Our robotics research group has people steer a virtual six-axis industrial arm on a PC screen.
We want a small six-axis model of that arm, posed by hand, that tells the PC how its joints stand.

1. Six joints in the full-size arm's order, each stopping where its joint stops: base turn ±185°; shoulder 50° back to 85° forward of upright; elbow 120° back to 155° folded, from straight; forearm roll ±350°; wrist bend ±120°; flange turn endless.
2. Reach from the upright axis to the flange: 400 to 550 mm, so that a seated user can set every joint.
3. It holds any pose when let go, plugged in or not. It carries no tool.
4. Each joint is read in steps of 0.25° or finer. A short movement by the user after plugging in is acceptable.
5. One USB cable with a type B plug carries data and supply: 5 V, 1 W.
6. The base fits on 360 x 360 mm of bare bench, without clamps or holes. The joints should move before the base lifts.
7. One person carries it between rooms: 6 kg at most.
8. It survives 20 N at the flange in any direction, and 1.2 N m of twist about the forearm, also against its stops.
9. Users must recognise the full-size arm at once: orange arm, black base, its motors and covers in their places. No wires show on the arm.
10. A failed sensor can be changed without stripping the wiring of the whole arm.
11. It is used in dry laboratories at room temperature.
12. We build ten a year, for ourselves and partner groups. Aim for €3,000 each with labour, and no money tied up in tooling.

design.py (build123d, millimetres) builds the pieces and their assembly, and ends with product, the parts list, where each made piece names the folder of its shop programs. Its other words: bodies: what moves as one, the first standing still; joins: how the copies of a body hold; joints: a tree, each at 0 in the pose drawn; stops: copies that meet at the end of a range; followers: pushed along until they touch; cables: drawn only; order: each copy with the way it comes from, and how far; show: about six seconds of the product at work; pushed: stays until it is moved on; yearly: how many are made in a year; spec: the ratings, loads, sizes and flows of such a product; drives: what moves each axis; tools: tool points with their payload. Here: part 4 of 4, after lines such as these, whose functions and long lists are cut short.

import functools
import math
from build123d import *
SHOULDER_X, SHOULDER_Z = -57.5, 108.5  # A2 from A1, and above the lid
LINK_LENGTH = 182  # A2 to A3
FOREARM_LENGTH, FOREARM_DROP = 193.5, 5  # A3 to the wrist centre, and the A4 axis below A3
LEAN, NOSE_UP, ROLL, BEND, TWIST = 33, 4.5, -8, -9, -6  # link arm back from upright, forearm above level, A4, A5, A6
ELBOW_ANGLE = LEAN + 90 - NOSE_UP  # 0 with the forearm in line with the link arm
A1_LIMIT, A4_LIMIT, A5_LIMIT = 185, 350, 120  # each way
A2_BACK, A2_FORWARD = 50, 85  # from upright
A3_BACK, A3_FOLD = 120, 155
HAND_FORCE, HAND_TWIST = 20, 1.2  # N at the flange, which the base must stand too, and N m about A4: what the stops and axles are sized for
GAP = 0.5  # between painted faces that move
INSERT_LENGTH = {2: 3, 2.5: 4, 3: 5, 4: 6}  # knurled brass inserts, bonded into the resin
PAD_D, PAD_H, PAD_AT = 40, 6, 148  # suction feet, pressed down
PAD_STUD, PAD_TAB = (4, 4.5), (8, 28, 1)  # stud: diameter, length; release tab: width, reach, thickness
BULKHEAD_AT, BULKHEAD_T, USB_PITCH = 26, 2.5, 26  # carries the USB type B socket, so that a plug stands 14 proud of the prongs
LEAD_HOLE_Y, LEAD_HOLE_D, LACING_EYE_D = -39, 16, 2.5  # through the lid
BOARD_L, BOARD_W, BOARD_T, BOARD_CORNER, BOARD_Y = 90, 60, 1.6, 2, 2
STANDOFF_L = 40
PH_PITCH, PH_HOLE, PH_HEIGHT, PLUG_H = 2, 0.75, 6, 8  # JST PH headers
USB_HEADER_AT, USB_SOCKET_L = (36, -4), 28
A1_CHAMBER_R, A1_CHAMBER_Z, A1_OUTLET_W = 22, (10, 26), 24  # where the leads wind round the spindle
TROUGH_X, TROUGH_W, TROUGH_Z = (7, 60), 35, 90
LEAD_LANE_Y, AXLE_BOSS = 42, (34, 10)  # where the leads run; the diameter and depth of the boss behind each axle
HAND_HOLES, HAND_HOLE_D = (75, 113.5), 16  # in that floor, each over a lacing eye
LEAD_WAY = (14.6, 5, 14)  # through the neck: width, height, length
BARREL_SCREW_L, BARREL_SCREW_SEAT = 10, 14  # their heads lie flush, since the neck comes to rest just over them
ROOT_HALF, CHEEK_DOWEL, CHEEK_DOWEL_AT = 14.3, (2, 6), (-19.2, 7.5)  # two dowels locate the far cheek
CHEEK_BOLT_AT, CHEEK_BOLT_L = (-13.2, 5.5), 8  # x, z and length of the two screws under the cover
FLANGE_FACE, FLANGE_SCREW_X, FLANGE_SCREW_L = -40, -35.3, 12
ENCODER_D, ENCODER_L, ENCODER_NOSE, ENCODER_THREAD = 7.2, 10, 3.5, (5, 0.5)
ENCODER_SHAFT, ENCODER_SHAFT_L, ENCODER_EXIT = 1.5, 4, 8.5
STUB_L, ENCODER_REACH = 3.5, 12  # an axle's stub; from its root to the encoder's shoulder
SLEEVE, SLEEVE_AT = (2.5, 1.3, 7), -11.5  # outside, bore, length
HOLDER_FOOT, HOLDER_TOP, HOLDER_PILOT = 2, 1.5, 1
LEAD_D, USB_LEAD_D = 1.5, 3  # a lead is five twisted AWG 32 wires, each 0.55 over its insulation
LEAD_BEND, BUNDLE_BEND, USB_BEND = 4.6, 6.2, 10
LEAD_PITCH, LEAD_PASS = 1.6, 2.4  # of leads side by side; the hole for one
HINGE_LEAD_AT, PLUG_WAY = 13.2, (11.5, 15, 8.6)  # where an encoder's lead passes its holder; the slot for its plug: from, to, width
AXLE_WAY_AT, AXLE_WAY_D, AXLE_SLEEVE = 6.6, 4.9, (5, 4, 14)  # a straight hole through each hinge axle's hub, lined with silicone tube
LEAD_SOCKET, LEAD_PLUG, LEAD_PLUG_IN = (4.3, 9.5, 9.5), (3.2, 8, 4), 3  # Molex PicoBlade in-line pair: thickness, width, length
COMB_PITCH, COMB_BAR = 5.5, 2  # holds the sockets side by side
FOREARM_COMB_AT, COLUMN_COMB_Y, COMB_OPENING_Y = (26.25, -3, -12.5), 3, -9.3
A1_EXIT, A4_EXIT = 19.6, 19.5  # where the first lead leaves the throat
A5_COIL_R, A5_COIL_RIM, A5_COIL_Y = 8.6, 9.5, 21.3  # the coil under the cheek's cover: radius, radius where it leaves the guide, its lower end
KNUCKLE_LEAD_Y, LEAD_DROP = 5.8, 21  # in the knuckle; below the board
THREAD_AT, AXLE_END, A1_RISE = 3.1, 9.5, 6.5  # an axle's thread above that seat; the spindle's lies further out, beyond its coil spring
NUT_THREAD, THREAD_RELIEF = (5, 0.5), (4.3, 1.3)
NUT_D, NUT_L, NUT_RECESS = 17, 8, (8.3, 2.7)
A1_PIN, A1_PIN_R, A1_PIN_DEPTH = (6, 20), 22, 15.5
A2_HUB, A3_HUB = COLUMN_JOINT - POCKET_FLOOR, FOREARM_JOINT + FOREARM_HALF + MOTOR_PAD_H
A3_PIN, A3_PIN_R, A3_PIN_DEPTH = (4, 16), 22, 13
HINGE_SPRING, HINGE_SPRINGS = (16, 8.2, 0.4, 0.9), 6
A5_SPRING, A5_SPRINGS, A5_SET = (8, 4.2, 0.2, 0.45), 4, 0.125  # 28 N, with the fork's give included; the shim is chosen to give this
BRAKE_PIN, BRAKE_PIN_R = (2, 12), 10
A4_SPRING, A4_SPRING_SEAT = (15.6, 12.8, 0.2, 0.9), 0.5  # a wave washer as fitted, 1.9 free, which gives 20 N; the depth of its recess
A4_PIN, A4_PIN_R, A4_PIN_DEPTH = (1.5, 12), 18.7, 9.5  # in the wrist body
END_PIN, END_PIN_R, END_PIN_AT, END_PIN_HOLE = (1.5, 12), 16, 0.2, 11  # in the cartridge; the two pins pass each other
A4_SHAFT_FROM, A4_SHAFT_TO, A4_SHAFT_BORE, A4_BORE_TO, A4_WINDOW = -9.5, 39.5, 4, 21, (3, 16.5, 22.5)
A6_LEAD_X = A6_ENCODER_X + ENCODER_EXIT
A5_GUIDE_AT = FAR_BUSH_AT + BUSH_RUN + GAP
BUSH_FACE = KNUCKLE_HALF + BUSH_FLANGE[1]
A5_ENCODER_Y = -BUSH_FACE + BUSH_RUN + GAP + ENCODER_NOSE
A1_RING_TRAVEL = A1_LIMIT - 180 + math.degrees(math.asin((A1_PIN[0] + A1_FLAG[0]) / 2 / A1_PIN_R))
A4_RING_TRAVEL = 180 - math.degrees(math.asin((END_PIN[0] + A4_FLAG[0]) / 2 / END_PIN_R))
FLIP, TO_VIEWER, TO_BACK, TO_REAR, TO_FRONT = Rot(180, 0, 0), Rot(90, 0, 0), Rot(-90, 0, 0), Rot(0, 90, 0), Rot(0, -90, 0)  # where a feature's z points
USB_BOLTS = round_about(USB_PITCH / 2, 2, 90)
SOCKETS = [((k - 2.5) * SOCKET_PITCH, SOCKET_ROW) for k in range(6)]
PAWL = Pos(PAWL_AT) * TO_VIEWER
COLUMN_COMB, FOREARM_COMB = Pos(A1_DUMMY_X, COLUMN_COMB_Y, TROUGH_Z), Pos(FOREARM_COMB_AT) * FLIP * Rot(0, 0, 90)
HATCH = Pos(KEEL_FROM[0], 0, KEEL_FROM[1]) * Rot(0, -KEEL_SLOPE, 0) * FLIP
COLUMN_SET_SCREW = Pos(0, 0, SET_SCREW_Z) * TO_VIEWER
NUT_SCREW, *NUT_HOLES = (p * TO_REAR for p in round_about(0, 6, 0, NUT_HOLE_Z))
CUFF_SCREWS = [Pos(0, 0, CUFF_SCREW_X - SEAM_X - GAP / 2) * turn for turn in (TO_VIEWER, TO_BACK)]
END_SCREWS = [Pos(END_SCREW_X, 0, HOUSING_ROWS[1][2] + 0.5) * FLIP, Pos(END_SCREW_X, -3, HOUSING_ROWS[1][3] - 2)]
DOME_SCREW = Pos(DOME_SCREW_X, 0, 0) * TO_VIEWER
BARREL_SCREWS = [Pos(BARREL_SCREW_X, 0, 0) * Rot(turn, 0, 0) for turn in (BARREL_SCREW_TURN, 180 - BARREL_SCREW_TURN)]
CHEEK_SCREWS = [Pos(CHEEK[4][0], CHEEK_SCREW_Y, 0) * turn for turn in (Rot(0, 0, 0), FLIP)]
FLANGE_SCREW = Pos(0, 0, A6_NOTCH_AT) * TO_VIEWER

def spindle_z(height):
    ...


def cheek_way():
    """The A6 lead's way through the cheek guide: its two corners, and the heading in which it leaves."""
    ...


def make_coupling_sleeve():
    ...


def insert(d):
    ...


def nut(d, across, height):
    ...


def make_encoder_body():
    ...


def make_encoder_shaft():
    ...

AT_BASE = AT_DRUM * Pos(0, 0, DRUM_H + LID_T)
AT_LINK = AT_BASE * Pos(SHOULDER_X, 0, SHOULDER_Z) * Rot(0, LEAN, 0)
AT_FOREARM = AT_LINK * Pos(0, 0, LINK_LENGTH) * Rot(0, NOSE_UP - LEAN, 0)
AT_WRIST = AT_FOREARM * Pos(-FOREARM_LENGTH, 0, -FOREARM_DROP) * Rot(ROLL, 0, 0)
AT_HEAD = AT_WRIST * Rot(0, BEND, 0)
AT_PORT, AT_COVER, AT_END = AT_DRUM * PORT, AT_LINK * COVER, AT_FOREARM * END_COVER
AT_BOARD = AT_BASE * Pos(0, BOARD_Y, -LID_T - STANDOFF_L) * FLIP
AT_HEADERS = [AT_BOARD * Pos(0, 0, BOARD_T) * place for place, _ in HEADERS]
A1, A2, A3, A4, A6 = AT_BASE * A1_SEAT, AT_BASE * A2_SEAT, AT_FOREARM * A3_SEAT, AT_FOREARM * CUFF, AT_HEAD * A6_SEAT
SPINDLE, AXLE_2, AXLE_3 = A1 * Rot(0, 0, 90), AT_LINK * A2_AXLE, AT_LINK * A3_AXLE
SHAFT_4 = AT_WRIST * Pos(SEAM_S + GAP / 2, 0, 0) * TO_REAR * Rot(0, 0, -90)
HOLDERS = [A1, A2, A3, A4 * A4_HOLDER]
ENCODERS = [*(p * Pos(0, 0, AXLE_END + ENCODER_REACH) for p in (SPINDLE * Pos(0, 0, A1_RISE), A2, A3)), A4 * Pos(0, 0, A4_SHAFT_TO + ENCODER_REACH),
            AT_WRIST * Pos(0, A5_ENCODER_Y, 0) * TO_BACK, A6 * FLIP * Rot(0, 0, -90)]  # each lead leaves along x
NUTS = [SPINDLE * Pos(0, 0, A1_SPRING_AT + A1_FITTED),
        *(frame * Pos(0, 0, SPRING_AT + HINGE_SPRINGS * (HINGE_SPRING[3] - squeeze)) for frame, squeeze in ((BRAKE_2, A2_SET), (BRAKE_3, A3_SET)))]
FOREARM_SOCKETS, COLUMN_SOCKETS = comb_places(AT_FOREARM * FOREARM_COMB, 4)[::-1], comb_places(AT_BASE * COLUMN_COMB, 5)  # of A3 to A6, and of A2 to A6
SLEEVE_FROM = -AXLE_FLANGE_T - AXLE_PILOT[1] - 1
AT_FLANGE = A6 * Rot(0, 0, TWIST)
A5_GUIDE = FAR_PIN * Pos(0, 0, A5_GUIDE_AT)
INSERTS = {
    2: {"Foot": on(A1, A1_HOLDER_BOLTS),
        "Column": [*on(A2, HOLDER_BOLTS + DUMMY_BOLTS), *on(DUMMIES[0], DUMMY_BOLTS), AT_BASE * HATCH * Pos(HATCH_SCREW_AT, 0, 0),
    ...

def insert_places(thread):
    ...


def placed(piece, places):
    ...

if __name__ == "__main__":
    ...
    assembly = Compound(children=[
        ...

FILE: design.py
        *placed(make_encoder_body(), ENCODERS),  # Encoder body
        *placed(make_encoder_shaft(), ENCODERS),  # Encoder shaft
        *placed(nut(5, 7, 1.6), [p * Pos(0, 0, -HOLDER_TOP) * FLIP for p in ENCODERS[:4]]),  # Encoder nut
        *placed(make_coupling_sleeve(), [p * Pos(0, 0, SLEEVE_AT) for p in ENCODERS]),  # Coupling sleeve
        *placed(insert(2), insert_places(2)),  # Insert M2
        *placed(insert(2.5), insert_places(2.5)),  # Insert M2.5
        *placed(insert(3), insert_places(3)),  # Insert M3
        *placed(insert(4), insert_places(4)),  # Insert M4
    ])


# ================================================================ the product
def point(frame, *at):
    return [round(v, 3) for v in (frame * Pos(*at)).position]


def way(frame, *direction, by=1):
    return [round(by * v, 6) for v in (Location((0, 0, 0), frame.orientation) * Pos(*(direction or (0, 0, 1)))).position.normalized()]


def some(piece, *numbers):
    return [f"{piece}-{k}" for k in numbers or (1,)]


def one_each(*pieces):
    return [f"{piece}-1" for piece in pieces]


def inserts_of(host):
    """The names and places of the inserts in a piece."""
    found = []
    for thread, hosts in INSERTS.items():
        listed = [(name, place) for name, places in hosts.items() for place in places]
        found += [(f"Insert M{thread}-{k}", place) for k, (name, place) in enumerate(listed, 1) if name == host]
    return found


def with_inserts(*hosts):
    return [name for host in hosts for name in (f"{host}-1", *dict(inserts_of(host)))]


def made(name, material, finish, **more):
    return {name: {"folder": name.lower().replace(" ", "_"), "material": material, "finish": finish, **more}}


def all_made(names, material, finish):
    return {name: made(name, material, finish)[name] for name in names}


def thread(male, d, pitch, start, end):
    return {"male": male, "d": d, "pitch": pitch, "from": list(start), "to": list(end)}


def axial_thread(male, d, pitch, start, end):
    return {"threads": [thread(male, d, pitch, (0, 0, start), (0, 0, end))]}


def nut_thread(seat_z):
    return axial_thread(True, *NUT_THREAD, seat_z + THREAD_AT + THREAD_RELIEF[1], seat_z + AXLE_END)


def disc_spring_c(size, newtons):
    return {"bought": "disc spring DIN 2093 C, {} x {} x {}, {} N".format(*size[:3], newtons), "material": "spring steel 51CrV4",
            "finish": "phosphated, dark grey", "flexible": True}


ORANGE, BLACK, GLOSS_BLACK, STAINLESS = "#e8701a gloss paint", "black satin paint", "black gloss paint", "stainless steel 303"
AXLE_STEEL = "stainless steel 420"  # bar that is sold quenched and tempered (1.4021 QT800, yield 600 MPa) and cut as it comes
ENCODER = "incremental optical rotary encoder 7.2 x 13.5, 400 pulses and index, 5 V 30 mA, shaft 1.5, with 1 m lead"
PIECES = {
    **made("Plate", "mild steel S235", BLACK),
    **all_made(("Drum", "Lid", "Side fitting", "Foot", "Pawl"), "resin", BLACK),
    **all_made(("Tail cap", "Cable bracket", "Large dummy motor", "Small dummy motor", "Hinge holder"), "resin", GLOSS_BLACK),
    **all_made(("Column", "Hatch", "Link arm", "Link cover", "Forearm", "End cover", "Wrist body", "Wrist head", "Far cheek", "Cheek cover", "Flange"), "resin",
               ORANGE),
    **all_made(("Spindle holder", "Roll holder", "Spindle guide", "Roll guide", "Cheek guide"), "resin", "dark grey plastic"),
    **made("Spindle", STAINLESS, "stainless steel", **nut_thread(A1_RISE)),
    **made("Shoulder axle", AXLE_STEEL, "stainless steel", **nut_thread(A2_HUB + GAP)),
    **made("Elbow axle", AXLE_STEEL, "stainless steel", **nut_thread(A3_HUB + GAP)),
    **made("Brake nut", "brass C360", "brass", **axial_thread(False, *NUT_THREAD, NUT_RECESS[1], NUT_L)),
    **all_made(("A1 spring", "A6 spring"), "spring steel", "bright steel"),
    **made("Roll shaft", AXLE_STEEL, "stainless steel"),
    **all_made(("Flange shaft", "Flange hub", "Near pin", "Far pin"), STAINLESS, "stainless steel"),
    **all_made(("Spindle washer", "Hinge washer", "Column ring"), "stainless steel 304", "stainless steel"),
    **made("Roll ring", "stainless spring steel 301", "stainless steel"),
    **all_made(("Roll cartridge", "Near bush", "Far bush"), "acetal (POM)", "black plastic"),
    **all_made(("Flange cartridge", "Column hub", "Wrist hub"), "aluminium 6061-T6", "aluminium"),
    **all_made(("Large disc", "Elbow disc", "Small disc", "Brake ring"), "phenolic laminate", "brown plastic"),
    **made("Felt ring", "felt", "grey felt"),
    **made("Coupling sleeve", "TPU", "white rubber"),
    **made("Axle sleeve", "silicone", "white rubber"),
    **made("Lead liner", "PTFE", "white plastic"),
    **made("Board", "FR4", "green plastic"),
    "Suction foot": {"bought": f"suction cup {PAD_D}, soft PVC, with release tab and M4 stud, cut to {PAD_STUD[1]}", "material": "PVC", "finish": "black rubber",
                     **axial_thread(True, PAD_STUD[0], 0.7, 0, PAD_STUD[1])},
    "Plate screw": {"bought": "ISO10642 M4x12"},
    "Axle screw": {"bought": "ISO10642 M2.5x8"},
    "Cover screw": {"bought": "ISO10642 M2x5"},
    "Lid screw": {"bought": "ISO4762 M3x10"},
    "Fitting screw": {"bought": "ISO4762 M3x20"},
    "Cuff screw": {"bought": "ISO10642 M2x8", "finish": "blackened steel"},
    "Dummy screw": {"bought": "ISO4762 M2x8", "finish": "blackened steel"},
    "Holder screw": {"bought": "ISO4762 M2x6", "finish": "blackened steel"},
    "Foot bolt": {"bought": "ISO4017 M4x12", "finish": "chrome"},
    "Foot washer": {"bought": "ISO7089 M4", "finish": "chrome"},
    "Pan screw M3": {"bought": "ISO7045 M3x6"},
    "Flange screw": {"bought": f"ISO7045 M2.5x{FLANGE_SCREW_L}"},
    "Cheek screw": {"bought": f"ISO7045 M2x{BARREL_SCREW_L}", "finish": "blackened steel"},
    "Cheek bolt": {"bought": f"ISO4762 M2x{CHEEK_BOLT_L}", "finish": "blackened steel"},
    "Pan screw M2": {"bought": "ISO7045 M2x5"},
    "Column set screw": {"bought": "ISO4026 M4x8", "finish": "blackened steel"},
    "Wrist set screw": {"bought": "ISO4026 M3x6", "finish": "blackened steel"},
    **{f"Insert M{d}": {"bought": f"INSERT M{d}x{length}"} for d, length in INSERT_LENGTH.items()},  # sold for heat-setting; resin doesn't melt, so they are set in epoxy
    **{f"{axis} stop pin": {"bought": "ISO2338 {}x{}".format(*pin)} for axis, pin in (("A1", A1_PIN), ("A3", A3_PIN))},
    "A4 stop pin": {"bought": "hardened dowel pin {} m6 x {}, steel, ISO 8734".format(*A4_PIN), "material": "steel", "finish": "steel"},
    "Cheek dowel": {"bought": "hardened dowel pin {} m6 x {}, steel, ISO 8734".format(*CHEEK_DOWEL), "material": "steel", "finish": "steel"},
    "A4 end pin": {"bought": "slotted spring pin ISO 8752 {} x {}, heavy duty, 1.58 kN".format(*END_PIN), "material": "spring steel",
                   "finish": "oiled spring steel", "flexible": True},
    **{f"{axis} {part} ring": {"bought": f"BEARING {number}"} for axis, number in (("A1", 6801), ("A2", 688), ("A3", 688)) for part in ("inner", "outer")},
    **{f"{axis} {part} ring": {"bought": name, "material": "steel", "finish": "steel"} for axis,
       name in (("Hub", "ball bearing 6704ZZ 20 x 27 x 4"), ("A4", "ball bearing MR106ZZ 6 x 10 x 3"), ("A6", "ball bearing MR84 4 x 8 x 2"))
       for part in ("inner", "outer")},
    "Nut screw": {"bought": "set screw with nylon tip M3 x 5, socket 1.5", "material": "steel", "finish": "blackened steel",
                  **axial_thread(True, 3, 0.5, 0.75, 5)},
    "A2 spring": disc_spring_c(HINGE_SPRING, 154),
    "A3 spring": disc_spring_c(HINGE_SPRING, 154),
    "A5 spring": disc_spring_c(A5_SPRING, 39),
    "A5 shim": {"bought": "shim ring 4 x 8 x 0.5, steel, DIN 988", "material": "steel", "finish": "steel"},
    "A4 spring": {"bought": "wave spring washer for bearing 625, {} x {} x {}, 20 N".format(*A4_SPRING[:3]), "material": "spring steel", "finish": "bright steel",
                  "grams": 0.1, "flexible": True},
    "Brake pin": {"bought": "ISO2338 {}x{}".format(*BRAKE_PIN)},
    "Encoder body": {"bought": ENCODER, "material": "aluminium", "finish": "black plastic", "grams": 2.5,
                     **axial_thread(True, *ENCODER_THREAD, 0, -ENCODER_NOSE)},
    "Encoder shaft": {"bought": ENCODER, "material": "stainless steel", "finish": "steel", "grams": 0.2},
    "Encoder nut": {"bought": "thin panel nut M5x0.5, hexagon 7, 1.6 thick, brass", "material": "brass", "finish": "nickel",
                    **axial_thread(False, *ENCODER_THREAD, 0, 1.6)},
    "Standoff": {"bought": f"male-female hexagon standoff M3 x {STANDOFF_L} + 6, 5.5 across flats, brass", "material": "brass", "finish": "brass", "grams": 8.9,
                 "threads": [thread(True, 3, 0.5, (0, 0, -0.75), (0, 0, -6)), thread(False, 3, 0.5, (0, 0, STANDOFF_L), (0, 0, STANDOFF_L - 6))]},
    "USB socket": {"bought": "USB type B panel socket with lead, 5 V 1 A", "material": "PVC", "finish": "black plastic", "grams": 12,
                   "threads": [thread(False, 3, 0.5, point(p, 0, 0, 0), point(p, 0, 0, -5)) for p in USB_BOLTS]},
    "Encoder header": {"bought": "JST PH header B5B-PH-K, 5 pins, 2 A", "material": "PA6", "finish": "white plastic"},
    "USB header": {"bought": "JST PH header B4B-PH-K, 4 pins, 2 A", "material": "PA6", "finish": "white plastic"},
    "Encoder plug": {"bought": "JST PH keyed plug PHR-5, contacts SPH-004T for AWG 32, 0.5 A", "material": "PA6", "finish": "white plastic"},
    "USB plug": {"bought": "JST PH keyed plug PHR-4, 2 A", "material": "PA6", "finish": "white plastic"},
    "Lead socket": {"bought": "Molex PicoBlade in-line socket 51047-0500, 5 pins, for AWG 32, 0.8 A", "material": "PA6", "finish": "white plastic"},
    "Lead plug": {"bought": "Molex PicoBlade keyed plug 51021-0500, 5 pins, for AWG 32, 0.8 A", "material": "PA6", "finish": "white plastic"},
}


def bearing(axis, k):
    """The inner and outer ring of an axis's bearing; the second of A2 and A3 is the large one on the axle's hub."""
    name, k = (f"A{axis}", k) if axis not in (2, 3) or k == 1 else ("Hub", axis - 1)
    return [f"{name} inner ring-{k}", f"{name} outer ring-{k}"]


def rings(axis, which):
    return [bearing(axis, k)[which] for k in (1, 2) if axis != 5]


def turning_with(axis):
    """The encoder's shaft and sleeve, the bearings' inner rings and the brake's nut of an axis."""
    return [f"Encoder shaft-{axis}", f"Coupling sleeve-{axis}", *rings(axis, 0), *([f"Brake nut-{axis}", f"Nut screw-{axis}"] if axis < 4 else [])]


def springs(axis):
    return some(f"A{axis} spring", *range(1, {1: 1, 2: HINGE_SPRINGS, 3: HINGE_SPRINGS, 5: A5_SPRINGS}[axis] + 1))


def housing(axis):
    return [f"Encoder body-{axis}", *rings(axis, 1), *(some("Encoder nut", axis) if axis < 5 else [])]


IN_FOREARM, IN_COLUMN = range(1, 5), range(5, 10)  # the numbers of the in-line connectors
BODIES = {
    "base": one_each("Plate", "Drum", "Lid", "Foot"),
    "column": [*with_inserts("Column"), *turning_with(1), *housing(2), *some("Large dummy motor", 1, 2), *some("Dummy screw", 1, 2),
               *some("Holder screw", 3, 4, 9, 10), *some("Pan screw M2", 5, 6, 7), *some("Lead socket", *IN_COLUMN), *some("Lead plug", *IN_COLUMN),
               *one_each("A1 stop pin", "Spindle", "Spindle washer", "Spindle guide", "A1 spring", "Column hub", "Column set screw", "Hatch", "Tail cap",
                         "Cable bracket", "Large disc", "Small disc", "Hinge holder")],
    "column ring": one_each("Column ring"),
    "link arm": [*with_inserts("Link arm"), *turning_with(2), *turning_with(3), *some("Axle screw", *range(1, 9)), *some("Cover screw", 1, 2), *springs(2),
                 *springs(3), *some("Hinge washer", 1, 2), *some("Axle sleeve", 1, 2), *one_each("Link cover", "Shoulder axle", "Elbow axle")],
    "forearm": [*with_inserts("Forearm", "End cover"), *housing(3), *housing(4), *some("Small dummy motor", 1, 2, 3), *some("Dummy screw", 3, 4),
                *some("Holder screw", 5, 6, 7, 8), *some("Lead socket", *IN_FOREARM), *some("Lead plug", *IN_FOREARM), *some("Cuff screw", 1, 2),
                "Large dummy motor-3", "Small disc-2", "Hinge holder-2", *some("Pan screw M2", 3, 4), *some("Brake pin", 1, 2),
                *one_each("Elbow disc", "A3 stop pin", "A4 end pin", "Roll cartridge", "A4 spring", "Brake ring", "Roll holder")],
    "roll ring": one_each("Roll ring"),
    "wrist": ["Wrist body-1", *turning_with(4), *housing(5), *springs(5),
              *one_each("Wrist hub", "A4 stop pin", "Roll shaft", "Roll guide", "Wrist set screw", "Near bush", "Far pin", "Lead liner", "Cheek guide", "A5 shim")],
    "head": [*with_inserts("Wrist head", "Cheek cover"), *turning_with(5), *housing(6), *some("Cheek screw", 1, 2), *some("Cheek bolt", 1, 2),
             *some("Cheek dowel", 1, 2), *some("Pan screw M2", 1, 2), *some("Brake pin", 3, 4), "Brake ring-2",
             *one_each("Far cheek", "Near pin", "Far bush", "Flange cartridge", "A6 spring")],
    "flange": ["Flange-1", *turning_with(6), *one_each("Flange hub", "Flange shaft", "Flange screw")],
}

AXLES = one_each("Spindle", "Shoulder axle", "Elbow axle", "Roll shaft", "Near pin", "Flange shaft")
HOUSINGS = {1: "Foot-1", 2: "Column-1", 3: "Forearm-1", 4: "Roll cartridge-1"}
LININGS = {2: ["Small disc-1", "Large disc-1"], 3: ["Small disc-2", "Elbow disc-1"]}
# Every bearing that is pressed into plastic has a shoulder behind it, and a disc, collar or land in front.
# The axle, cuff and cheek screws and the hubs' screws go in with a thread locker that suits plastics; the cheek screws are tightened to 0.05 N m.
# The hubs' screws are tightened to 0.8 N m (column, M4), 0.25 N m (wrist, M3) and 0.15 N m (flange, M2.5), which press with 1000, 420 and 300 N.
# At a friction of 0.15 they hold 1.7, 0.36 and 0.16 N m, eight times their brakes or more; the wrist's holds a pull of 125 N before it meets the notch's wall.
# The hubs' flats take the torque into the resin, and their epoxy bears under 0.2 MPa when the device is lifted by its arm.
JOINS = [
    *([name, f"{host}-1", "glue"] for host in dict.fromkeys(h for hosts in INSERTS.values() for h in hosts) for name, _ in inserts_of(host)),
    *([ring, host, "press"] for axis, host in HOUSINGS.items() for ring in rings(axis, 1)),
    *([f"Coupling sleeve-{k}", other, "press"] for k, axle in enumerate(AXLES, 1) for other in (axle, f"Encoder shaft-{k}")),
    *([ring, "Spindle-1", "glue"] for ring in rings(1, 0)),  # with a bearing compound that can be pressed apart
    *([ring, "Flange cartridge-1", "glue"] for ring in rings(6, 1)),  # with the same compound
    *([lining, HOUSINGS[axis], "glue"] for axis, pair in LININGS.items() for lining in pair),
    *([dummy, "End cover-1", "glue"] for dummy in some("Small dummy motor", 1, 2, 3)),
    *([f"Encoder header-{k}", "Board-1", "solder"] for k in range(1, 7)),
    *([f"Encoder plug-{k}", f"Encoder header-{k}", "press"] for k in range(1, 7)),  # a friction lock that pulls out by hand
    ["USB header-1", "Board-1", "solder"], ["USB plug-1", "USB header-1", "press"],  # the same friction lock
    *([f"Lead plug-{k}", f"Lead socket-{k}", "press"] for k in (*IN_FOREARM, *IN_COLUMN)),  # the same friction lock
    *([f"Lead socket-{k}", host, "glue"] for host, numbers in (("Forearm-1", IN_FOREARM), ("Column-1", IN_COLUMN)) for k in numbers),  # a spot of silicone
    ["Felt ring-1", "Foot-1", "glue"], ["Tail cap-1", "Column-1", "glue"],
    ["A1 stop pin-1", "Column-1", "glue"], ["A3 stop pin-1", "Forearm-1", "glue"],
    ["A4 stop pin-1", "Wrist body-1", "glue"], ["A4 end pin-1", "Roll cartridge-1", "press"],
    ["Column hub-1", "Column-1", "glue"], ["Wrist hub-1", "Wrist body-1", "glue"], ["Flange hub-1", "Flange-1", "glue"],
    ["Near bush-1", "Wrist body-1", "press"], ["Far bush-1", "Far cheek-1", "press"],
    ["Near pin-1", "Wrist head-1", "glue"], ["Far pin-1", "Wrist body-1", "glue"],
    *([pin, "Wrist head-1", "glue"] for pin in some("Cheek dowel", 1, 2) + some("Brake pin", 3, 4)),
    *([pin, "Roll cartridge-1", "press"] for pin in some("Brake pin", 1, 2)),  # until flush with the web's front face
    ["Spindle guide-1", "Spindle-1", "glue"], ["Roll guide-1", "Roll shaft-1", "glue"], ["Cheek guide-1", "Far pin-1", "glue"],
    ["Lead liner-1", "Far pin-1", "press"], ["Axle sleeve-1", "Shoulder axle-1", "press"], ["Axle sleeve-2", "Elbow axle-1", "press"],
]


def hinge(name, parent, child, frame, axis, **more):
    return {"name": name, "type": "hinge", "on": parent, "moves": child, "at": point(frame, 0, 0, 0), "axis": way(frame, *axis), **more}


# The arm has no drives: a hand moves it, and a friction brake in each joint keeps the pose.
# Stretched level, it loads A2 with 0.9 N m, A3 with 0.23 N m, and A4 and A5 with 0.009 N m.
# A4's and A6's brake rings have 0.17 degrees of play on their pins, less than one count, and nothing in their torque's way is soft.
# A2 still holds 0.95 N m at a friction of 0.2 with 0.5 of its springs' travel lost.
# A2 goes all the way forward only with the elbow opened; folded, the wrist meets the plate or the table first.
A2_RANGE, A3_RANGE = [LEAN - A2_BACK, LEAN + A2_FORWARD], [-A3_BACK - ELBOW_ANGLE, A3_FOLD - ELBOW_ANGLE]
A4_RANGE, A5_RANGE = [-A4_LIMIT - ROLL, A4_LIMIT - ROLL], [-A5_LIMIT - BEND, A5_LIMIT - BEND]
JOINTS = [
    hinge("A1", "base", "column", AT_BASE, (0, 0, 1), range=[-A1_LIMIT, A1_LIMIT], holds_by=["Felt ring-1", "Spindle washer-1"]),
    hinge("A1 ring", "base", "column ring", AT_BASE, (0, 0, 1), range=[-A1_RING_TRAVEL, A1_RING_TRAVEL]),
    hinge("A2", "column", "link arm", AT_LINK, (0, -1, 0), range=A2_RANGE, after={"A3": -90}, holds_by=["Small disc-1", "Hinge washer-1"]),
    hinge("A3", "link arm", "forearm", AT_FOREARM, (0, -1, 0), range=A3_RANGE, holds_by=["Small disc-2", "Hinge washer-2"]),
    hinge("A4", "forearm", "wrist", AT_WRIST, (1, 0, 0), range=A4_RANGE, holds_by=["Brake ring-1", "Roll shaft-1"]),
    hinge("A4 ring", "forearm", "roll ring", A4, (0, 0, 1), range=[-A4_RING_TRAVEL, A4_RING_TRAVEL]),
    hinge("A5", "wrist", "head", AT_HEAD, (0, 1, 0), range=A5_RANGE, holds_by=["A5 shim-1", "Far bush-1"]),
    hinge("A6", "head", "flange", A6, (0, 0, 1), holds_by=["Brake ring-2", "Flange hub-1"]),
]
LEVERS = {"A5": -FLANGE_FACE, "A3": FOREARM_LENGTH - FLANGE_FACE, "A2": LINK_LENGTH + FOREARM_LENGTH - FLANGE_FACE,
          "A1": LINK_LENGTH + FOREARM_LENGTH - FLANGE_FACE - SHOULDER_X}
STOPS = [{"joint": joint, "at": at, "between": pair} for joint, ends, pair in (
    ("A1", (-A1_LIMIT, A1_LIMIT), ["Column ring-1", "Foot-1"]),
    ("A2", A2_RANGE, ["Link arm-1", "Column-1"]),
    ("A3", A3_RANGE, ["A3 stop pin-1", "Link arm-1"]),
    ("A4", A4_RANGE, ["Roll ring-1", "A4 end pin-1"]),
    ("A5", A5_RANGE, ["Wrist head-1", "Wrist body-1"])) for at in ends]


# ---------------------------------------------------------------- order of assembly
def put(names, frame=None, travel=25, back=False):
    """The pieces come in along the z of frame, or against it."""
    names = [names] if isinstance(names, str) else names
    return {"put": names, "from": way(frame, 0, 0, -1 if back else 1), "travel": travel} if frame else {"put": names}


def group(name, *steps):
    return {"group": name, "steps": list(steps)}


def fitted(host):
    """A shell, then its inserts."""
    return [put(f"{host}-1"), *(put(name, place, 30) for name, place in inserts_of(host))]


def encoder(axis):
    return [f"Encoder body-{axis}", f"Encoder shaft-{axis}"]


def reader(axis, holder_name, screws):
    """Encoder, nut and sleeve go onto the holder, and the holder onto its joint."""
    frame = ENCODERS[axis - 1]
    from_the_side = {"put": [f"Encoder nut-{axis}"], "path": [way(frame, 0, 0, -1, by=7), way(HOLDERS[axis - 1], 1, 0, 0, by=35)]}
    return [group(f"reader {axis}", put(holder_name), put(encoder(axis), frame), from_the_side, put(f"Coupling sleeve-{axis}", frame, 30, True)),
            put(f"@reader {axis}", frame, 40), put(some("Holder screw", *screws), frame, 35)]


def hinge_housing(axis, frame):
    small, large = LININGS[axis]
    return [put(bearing(axis, 1), frame, 30), put(small, frame, 30), put(bearing(axis, 2), frame, 30, True), put(large, frame, 30, True)]


def brake(axis, washer, frame):
    nut_name = f"nut {axis}"
    return [*(put(name, frame, 35) for name in (washer, *springs(axis))),
            group(nut_name, put(f"Brake nut-{axis}"), put(f"Nut screw-{axis}", NUTS[axis - 1] * NUT_SCREW)), put(f"@{nut_name}", frame, 35)]


def connectors(name, numbers, frame):
    """Each plug goes into its socket outside the housing, and the pair into the comb."""
    return [*(group(f"{name} {k}", put(f"Lead socket-{k}"), put(f"Lead plug-{k}", (FOREARM_SOCKETS + COLUMN_SOCKETS)[k - 1])) for k in numbers),
            *(put(f"@{name} {k}", frame, 40) for k in numbers)]


# The A5 and A6 leads are threaded as the wrist is built: a thread, laid in before the far pin is bonded, draws A6's through liner and neck.
# A wire draws both through the roll shaft, and then they get their plugs.
# Wrist and flange are pressed home against their brakes' springs while their screws are tightened.
# The arm's harness is threaded through both axles' sleeves before these are screwed to the link arm. Its connectors pass through the 20 bore of the hub
# bearings as forearm and column go on, and are drawn out by the barrels' windows: to the open end of the forearm, and to the opening under the A1 dummy.
# The base's harness is threaded through the spindle and its guide while the foot is open underneath, and is wound in by turning the spindle 1.8 times.
# A wire draws its sockets up through the column as this goes on. End cover, hatch and dummies close the ways last.
ACROSS = AT_HEAD * TO_BACK
ORDER = [
    group("flange bearing", put("Flange cartridge-1"), put(encoder(6), A6, back=True), put("Coupling sleeve-6", A6), put(bearing(6, 1), A6),
          put("Flange shaft-1", A6), put(bearing(6, 2), A6)),
    group("flange", put("Flange-1"), put("Flange hub-1", A6, back=True)),
    group("encoder bush", put("Near bush-1"), put(encoder(5), ACROSS), put("Coupling sleeve-5", ACROSS, back=True)),
    group("far pin", put("Far pin-1"), put("Lead liner-1", ACROSS)),
    group("knuckle", put("Wrist body-1"), put("Wrist hub-1", A4), put("A4 stop pin-1", A4), put("@encoder bush", ACROSS, back=True), put("@far pin", ACROSS)),
    group("cheek", put("Far cheek-1"), put("Far bush-1", ACROSS, back=True)),
    group("cheek cover", *fitted("Cheek cover")),
    group("wrist", *fitted("Wrist head"), put(some("Cheek dowel", 1, 2), ACROSS), put(some("Brake pin", 3, 4), A6), put("Near pin-1", ACROSS, 40),
          put("@flange bearing", A6, 35), *(put(f"Cheek screw-{k}", AT_HEAD * p) for k, p in enumerate(BARREL_SCREWS, 1)),
          *(put(name, A6) for name in ("A6 spring-1", "Brake ring-2", "@flange")), put("Flange screw-1", AT_FLANGE * FLANGE_SCREW),
          put("@knuckle", ACROSS, 50), *(put(name, ACROSS) for name in (*springs(5), "A5 shim-1", "@cheek")), put(some("Cheek bolt", 1, 2), ACROSS),
          put("Cheek guide-1", ACROSS), put("@cheek cover", ACROSS), *(put(f"Pan screw M2-{k}", AT_HEAD * p) for k, p in enumerate(CHEEK_SCREWS, 1))),
    group("roll unit", put("Roll cartridge-1"), put("A4 end pin-1", A4, back=True), put(some("Brake pin", 1, 2), A4), put(bearing(4, 2), A4, back=True),
          put(bearing(4, 1), A4), put("A4 spring-1", A4), put("Brake ring-1", A4), put("Roll shaft-1", A4, 40), put("Roll guide-1", A4, 40),
          put("Roll ring-1", A4, back=True), put("@wrist", A4, 30, True), put("Wrist set screw-1", AT_WRIST * DOME_SCREW, 30),
          *reader(4, "Roll holder-1", (7, 8))),
    group("end cover", *fitted("End cover"), *(put(name, AT_END) for name in some("Small dummy motor", 1, 2, 3))),
    group("forearm", *fitted("Forearm"), *hinge_housing(3, A3), put("A3 stop pin-1", A3, back=True), put("@roll unit", A4, 75, True),
          *(put(f"Cuff screw-{k}", A4 * p) for k, p in enumerate(CUFF_SCREWS, 1))),
    *(group(name, put(AXLES[k]), put(f"Axle sleeve-{k}", A2, back=True)) for k, name in enumerate(("shoulder axle", "elbow axle"), 1)),
    group("arm", *fitted("Link arm"), put("@shoulder axle", A2), put("@elbow axle", A2), put(some("Axle screw", *range(1, 9)), A2, 70),
          put("@forearm", A3, 70), *brake(3, "Hinge washer-2", A3), *reader(3, "Hinge holder-2", (5, 6)), *connectors("forearm's pair", IN_FOREARM, AT_END),
          put("@end cover", AT_END), *(put(f"Pan screw M2-{k}", AT_FOREARM * p) for k, p in enumerate(END_SCREWS, 3))),
    group("upper works", *fitted("Column"), put("Column hub-1", A1), put("A1 stop pin-1", A1), put("Tail cap-1", AT_BASE), put("Cable bracket-1", AT_BASE),
          put(some("Pan screw M2", 6, 7), AT_BASE), *hinge_housing(2, A2),
          put("@arm", A2, 90, True), *brake(2, "Hinge washer-1", A2), *reader(2, "Hinge holder-1", (3, 4))),
    group("foot", *fitted("Foot"), put(bearing(1, 1), A1), put("Felt ring-1", A1), put(bearing(1, 2), AT_BASE), put("Spindle-1", AT_BASE, 70),
          {"put": ["Spindle guide-1"], "path": [[0, -30, 0], [0, -10, -30]]}, *brake(1, "Spindle washer-1", A1),
          *reader(1, "Spindle holder-1", (1, 2)), put("Column ring-1", AT_BASE, 40), put("Pawl-1", AT_BASE * PAWL), put("Pan screw M3-7", AT_BASE * PAWL)),
    group("robot", put("@foot"), put("@upper works", AT_BASE, 40), put("Column set screw-1", AT_BASE * COLUMN_SET_SCREW, 40),
          *connectors("column's pair", IN_COLUMN, AT_BASE), {"put": ["Hatch-1"], "path": [way(AT_BASE * HATCH, by=3), [0, -45, 0]]},
          put("Pan screw M2-5", AT_BASE * HATCH, 8)),
    group("lid", *fitted("Lid"), put("@robot", AT_BASE, 50), put(some("Foot washer", 1, 2, 3, 4), AT_BASE), put(some("Foot bolt", 1, 2, 3, 4), AT_BASE)),
    group("fitting", *fitted("Side fitting"), put("USB socket-1", AT_PORT, 40, True), put(some("Pan screw M3", 5, 6), AT_PORT, 35)),
    group("board", put("Board-1"), put([*some("Encoder header", *range(1, 7)), "USB header-1"], AT_BOARD)),
    group("device", *fitted("Drum"), put("@fitting", AT_PORT, 30), put(some("Fitting screw", 1, 2, 3), AT_PORT, 30, True), put("@lid", AT_BASE, 50),
          put(some("Lid screw", 1, 2, 3, 4), A1, 70),
          put(some("Standoff", 1, 2, 3, 4), A1, 80), put("@board", A1, 50), put(some("Pan screw M3", 1, 2, 3, 4), A1, 50),
          put([*some("Encoder plug", *range(1, 7)), "USB plug-1"], A1, 50),
          put("Plate-1", A1), put(some("Plate screw", 1, 2, 3, 4), A1), put(some("Suction foot", 1, 2, 3, 4), A1)),
    put("@device"),
    put("Link cover-1", AT_COVER, 8), put(some("Cover screw", 1, 2), AT_COVER, 10),
    put("Large dummy motor-1", AT_BASE, 35), put(some("Holder screw", 9, 10), AT_BASE, 35),
    put(some("Large dummy motor", 2, 3), A2, 40), put(some("Dummy screw", 1, 2, 3, 4), A2, 40),
]


# ---------------------------------------------------------------- leads
# Supply: one rail, 5 V from the PC's USB port, 0.2 A, through the socket's lead to J7 and a 0.5 A resettable fuse.
# Encoders A1 to A6: 30 mA each, on five wires (5 V, A, B, index, 0 V) to J1 to J6; A, B and the index go to three inputs of the controller.
# A1's lead runs to J1. Those of A3 to A6 plug into the arm's harness in the forearm, and this and A2's lead into the base's harness in the column.
# Each encoder's 1 m lead is cut 60 longer than its way, for crimping and for mating its plug outside the housing; the longest, A6's, to 620.
# Each index is set near the middle of its axis's range, so it comes once in that range, and one swing of each joint after plugging in gives the true pose.
# Its offset is taught once, on the stops of A1 to A5 and with a pin in A6's notch, and is kept in the controller's EEPROM.
# The controller's firmware, which counts the pulses and sends the pose, is not part of this design
# The leads are laced to the roll holder's leg and to the eyes in the link arm and the lid; the lacing isn't drawn
def way_of(body, frame, *places, bend=LEAD_BEND):
    """Corners of a route, each with the radius of its bend."""
    return [(body, (frame * Pos(*at)).position, bend) for at in places]


def coil(body, frame, start, steps):
    """A coil about z from the angle start; steps gives its radius and height at every sixth of a turn."""
    return [corner for k, (r, z) in enumerate(steps)
            for corner in way_of(body, frame * Rot(0, 0, start + 60 * k), (r / math.cos(math.pi / 6), 0, z), bend=max(LEAD_BEND, 0.8 * r))]


def spread(start, end, count):
    return [start + (end - start) * k / (count - 1) for k in range(count)]


def rounded(route):
    """Rounds the corners of a route. Each bend gives its two ends, as (body, point, heading, a direction across the bundle)."""
    points = [p for _, p, _ in route]
    heading = (points[1] - points[0]).normalized()
    across = Plane(points[0], z_dir=heading).x_dir
    ends = [(route[0][0], points[0], heading, across)]
    for (body, corner, radius), ahead in zip(route[1:], points[2:]):
        onward = (ahead - corner).normalized()
        angle = heading.get_angle(onward)
        reach = radius * math.tan(math.radians(angle / 2))
        ends.append((body, corner - heading * reach, heading, across))
        across = across.rotate(Axis((0, 0, 0), heading.cross(onward)), angle) if angle > 0.01 else across
        heading = onward
        if reach > 0.2:
            ends.append((body, corner + heading * reach, heading, across))
    return [*ends, (route[-1][0], points[-1], heading, across)]


def cable(d, *lengths):
    return {"d": d, "finish": "black rubber", "through": [[body, [round(v, 2) for v in at], [round(v, 4) for v in heading]] for length in lengths for body, at,
                                                          heading, *_ in length]}


def from_encoder(axis, body, *route):
    return rounded([*way_of(body, ENCODERS[axis - 1], (ENCODER_D / 2, 0, ENCODER_EXIT)), *route])


def down_holder(body, frame, depth):
    return way_of(body, frame, (8.5, 0, AXLE_END + ENCODER_REACH + ENCODER_EXIT), (HINGE_LEAD_AT, 0, 10), (HINGE_LEAD_AT, 0, -depth))


PLUG_TOP, SOCKET_TAIL, LOOP = LEAD_PLUG[2] - LEAD_PLUG_IN, -LEAD_SOCKET[2], 6.5  # LOOP: from a connector to the corner of its lead
UNDER_BARREL, UP_OPENING = 50, -9.5  # where the leads set out for the forearm's plugs, and where they rise to the column's


def to_forearm_plug(axis, reach=UNDER_BARREL):
    return way_of("forearm", FOREARM_SOCKETS[axis - 3], (0, reach, LOOP), (0, 0, LOOP), (0, 0, PLUG_TOP))


def to_column_plug(axis):
    k, level = axis - 2, SOCKET_TAIL + 1 - LEAD_PITCH * (axis - 2)
    return way_of("column", COLUMN_SOCKETS[k], (-k * COMB_PITCH - 9, UP_OPENING, level), (0, UP_OPENING, level), (0, UP_OPENING, LOOP), (0, 0, LOOP),
                  (0, 0, PLUG_TOP))


def to_board(axis):
    (x, y), edge = SOCKETS[axis - 1], BOARD_Y - LEAD_HOLE_Y
    return way_of("base", AT_BOARD, (x, edge, 0), (x, edge, LEAD_DROP), (x, y, LEAD_DROP), (x, y, BOARD_T + PLUG_H))


def round_flank(body, frame, start, z):
    """Out of a lead guide's throat and round its flank."""
    return way_of(body, frame, (start, 0, z), (start + 2.2, 6.7, z))

def through_roll(axis):
    """From the wrist along the roll shaft, then three turns that tighten and open between radii of 5 and 10 as A4 turns; they never unwind."""
    rise, y = LEAD_PITCH * (axis - 5), LEAD_PITCH * (axis - 5.5)
    radii, heights = [10.5, 10.4, 9.4, 7.6, *[6.4] * 12, 7.4, 8.6, 9.4], [A4_EXIT + 1, A4_EXIT + 3.5, *spread(A4_EXIT + 5.7, A4_SHAFT_TO - 3, 17)]
    return [*way_of("wrist", SHAFT_4, (-0.9, y, A4_SHAFT_FROM - 3), (-0.9, y, A4_EXIT + rise)), *round_flank("wrist", SHAFT_4, 7.4, A4_EXIT + rise),
            *coil("forearm", SHAFT_4, 80, [(r, z + rise) for r, z in zip(radii, heights)]),
            *way_of("forearm", A4, (9 - rise, 5 + rise, A4_SHAFT_TO - 2 + rise), (9 - rise, 5 + rise, 2 * A4_SHAFT_TO)), *to_forearm_plug(axis)]


def cheek_coil():
    """From the cheek's hole, two and a half turns under its cover, which bend between radii of 7.5 and 10 as A5 swings.
    A spot of silicone holds the lead in the hole and in the cheek guide, so it neither twists nor slides in the far pin."""
    low, high, level = cheek_way()
    turns = coil("head", A5_GUIDE, 240, zip([*[A5_COIL_R] * 11, (A5_COIL_R + A5_COIL_RIM) / 2, A5_COIL_RIM],
                                            spread(A5_COIL_Y - BUSH_FACE - A5_GUIDE_AT, high.Z, 13)))
    return [*way_of("head", AT_HEAD, (A6_LEAD_X, A5_COIL_Y, 0)), *turns,
            *way_of("wrist", A5_GUIDE, *map(tuple, (high - level * (A5_COIL_RIM / level.Y), high, low)))]


# The arm's harness, four leads in a square. In each barrel it leaves the sleeve straight and bends away towards its plugs.
SLEEVE_TO = SLEEVE_FROM + AXLE_SLEEVE[2]
ARM_HARNESS = rounded([
    *way_of("forearm", AT_FOREARM, (13, -2, 2), (7, 1, -6.5), bend=BUNDLE_BEND),
    *way_of("link arm", AXLE_3, (AXLE_WAY_AT, 2, SLEEVE_TO + 11), (AXLE_WAY_AT, 0, SLEEVE_TO + 3), bend=BUNDLE_BEND),
    *way_of("link arm", AT_LINK, (0, LEAD_LANE_Y, LINK_LENGTH - AXLE_WAY_AT), (0, LEAD_LANE_Y, HAND_HOLES[0]), (AXLE_WAY_AT, LEAD_LANE_Y, 0), bend=BUNDLE_BEND),
    *way_of("link arm", AXLE_2, (AXLE_WAY_AT, 0, SLEEVE_TO + 8), bend=BUNDLE_BEND),
    *way_of("column", AT_BASE, (-38, 2, 103), (-16, COLUMN_COMB_Y + UP_OPENING, 78), (-6, COLUMN_COMB_Y + UP_OPENING, 78), bend=BUNDLE_BEND)])


def arm_lead(axis, across, up):
    lane = [(body, at + (side_way * across + heading.cross(side_way) * up) * LEAD_PITCH / 2, heading) for body, at, heading, side_way in ARM_HARNESS]
    start = way_of("forearm", FOREARM_SOCKETS[axis - 3], (0, 0, SOCKET_TAIL), (0, 0, SOCKET_TAIL - LOOP))
    return cable(LEAD_D, rounded([*start, *((body, at, LEAD_BEND) for body, at, _ in lane[:2])]), lane[2:], rounded(to_column_plug(axis)))


def base_lead(axis, x, y):
    """Down the spindle; the five then lie one above the other in a spiral of 1.8 turns, which tightens and opens as A1 turns and never unwinds."""
    k = axis - 2
    level, z = COLUMN_COMB.position.Z + SOCKET_TAIL - 5 - LEAD_PITCH * k, spindle_z(A1_EXIT - LEAD_PITCH * k)
    drop = -LEAD_HOLE_Y + LEAD_PITCH * (2 - k)
    return cable(LEAD_D, rounded([
        *way_of("column", COLUMN_SOCKETS[k], (0, 0, SOCKET_TAIL), (0, 0, level - TROUGH_Z)), *way_of("column", SPINDLE, (x, y, spindle_z(level)), (x, y, z)),
        *round_flank("column", SPINDLE, 7.9, z), *coil("base", SPINDLE, 80, [(r, z) for r in (*spread(12, 19.5, 10), 17)]),
        *way_of("base", SPINDLE, (A1_CHAMBER_R + 2, 0, z), (drop, 0, z), (drop, 0, LEAD_DROP)), *to_board(axis)]))


CABLES = [
    cable(LEAD_D, from_encoder(1, "base", *way_of("base", ENCODERS[0], (20, 0, ENCODER_EXIT)), *to_board(1))),
    cable(LEAD_D, from_encoder(2, "column", *down_holder("column", A2, 8), *to_column_plug(2))),
    cable(LEAD_D, from_encoder(3, "forearm", *down_holder("forearm", A3, 10.4), *to_forearm_plug(3, 10))),
    cable(LEAD_D, from_encoder(4, "forearm", *way_of("forearm", ENCODERS[3], (9, 0, ENCODER_EXIT), (9, -4, 40)), *to_forearm_plug(4))),
    cable(LEAD_D, from_encoder(5, "wrist", *way_of("wrist", AT_WRIST, (LEAD_WAY[2], A5_ENCODER_Y + ENCODER_EXIT, 0)), *through_roll(5))),
    cable(LEAD_D, from_encoder(6, "head", *cheek_coil(), *way_of("wrist", AT_WRIST, (0, KNUCKLE_LEAD_Y, 0), (LEAD_WAY[2], KNUCKLE_LEAD_Y, 0)), *through_roll(6))),
    *(arm_lead(axis, *lane) for axis, lane in enumerate(((1, -1), (-1, -1), (1, 1), (-1, 1)), 3)),
    *(base_lead(axis, *lane) for axis, lane in enumerate(((-0.3, 0.8), (-0.3, -0.8), (-1.8, 0.8), (-1.8, -0.8), (-3.1, 0)), 2)),
    cable(USB_LEAD_D, rounded([*way_of("base", AT_PORT, (0, 0, BULKHEAD_AT - USB_SOCKET_L), (0, 0, BULKHEAD_AT - USB_SOCKET_L - 20), bend=USB_BEND),
                               *way_of("base", AT_HEADERS[6], (0, -28, LEAD_DROP), (0, 0, LEAD_DROP), (0, 0, PLUG_H), bend=USB_BEND)])),
]

product = {
    "name": "Robot input device, a hand-posed six-axis model arm",
    "yearly": 10,
    "pieces": PIECES,
    "bodies": BODIES,
    "joins": JOINS,
    "joints": JOINTS,
    "stops": STOPS,
    "followers": [{"joint": "A1 ring", "between": ["Column ring-1", "A1 stop pin-1"], "pushed": True},
                  {"joint": "A4 ring", "between": ["Roll ring-1", "A4 stop pin-1"], "pushed": True}],
    "drives": [],  # posed by hand
    "tools": [{"on": "Flange-1", "at": point(AT_HEAD, FLANGE_FACE, 0, 0), "payload_kg": 0}],
    "cables": CABLES,
    "order": ORDER,
    "show": [
        {"move": {"A1": 50, "A2": 45, "A3": -15, "A4": -ROLL, "A5": -50}, "seconds": 1.5},
        {"move": {"A2": 65, "A3": -25, "A6": 90}, "seconds": 0.8},
        {"move": {"A1": 0, "A2": 25, "A3": -70, "A4": 120, "A5": 60}, "seconds": 1.2},
        {"move": {"A1": -60, "A2": 70, "A3": -40, "A4": -ROLL, "A5": -60, "A6": -120}, "seconds": 1.5},
        {"move": {"A1": 0, "A2": 0, "A3": 0, "A4": 0, "A5": 0, "A6": 0}, "seconds": 1.5},
    ],
    "spec": {
        "grams": 5500,
        "volts": 5,
        "watts": 1,
        "loads": [{"joint": joint, "newton_metres": round(HAND_FORCE * lever / 1000, 1)} for joint,
                  lever in LEVERS.items()] + [{"joint": "A4", "newton_metres": HAND_TWIST}],
    },
}
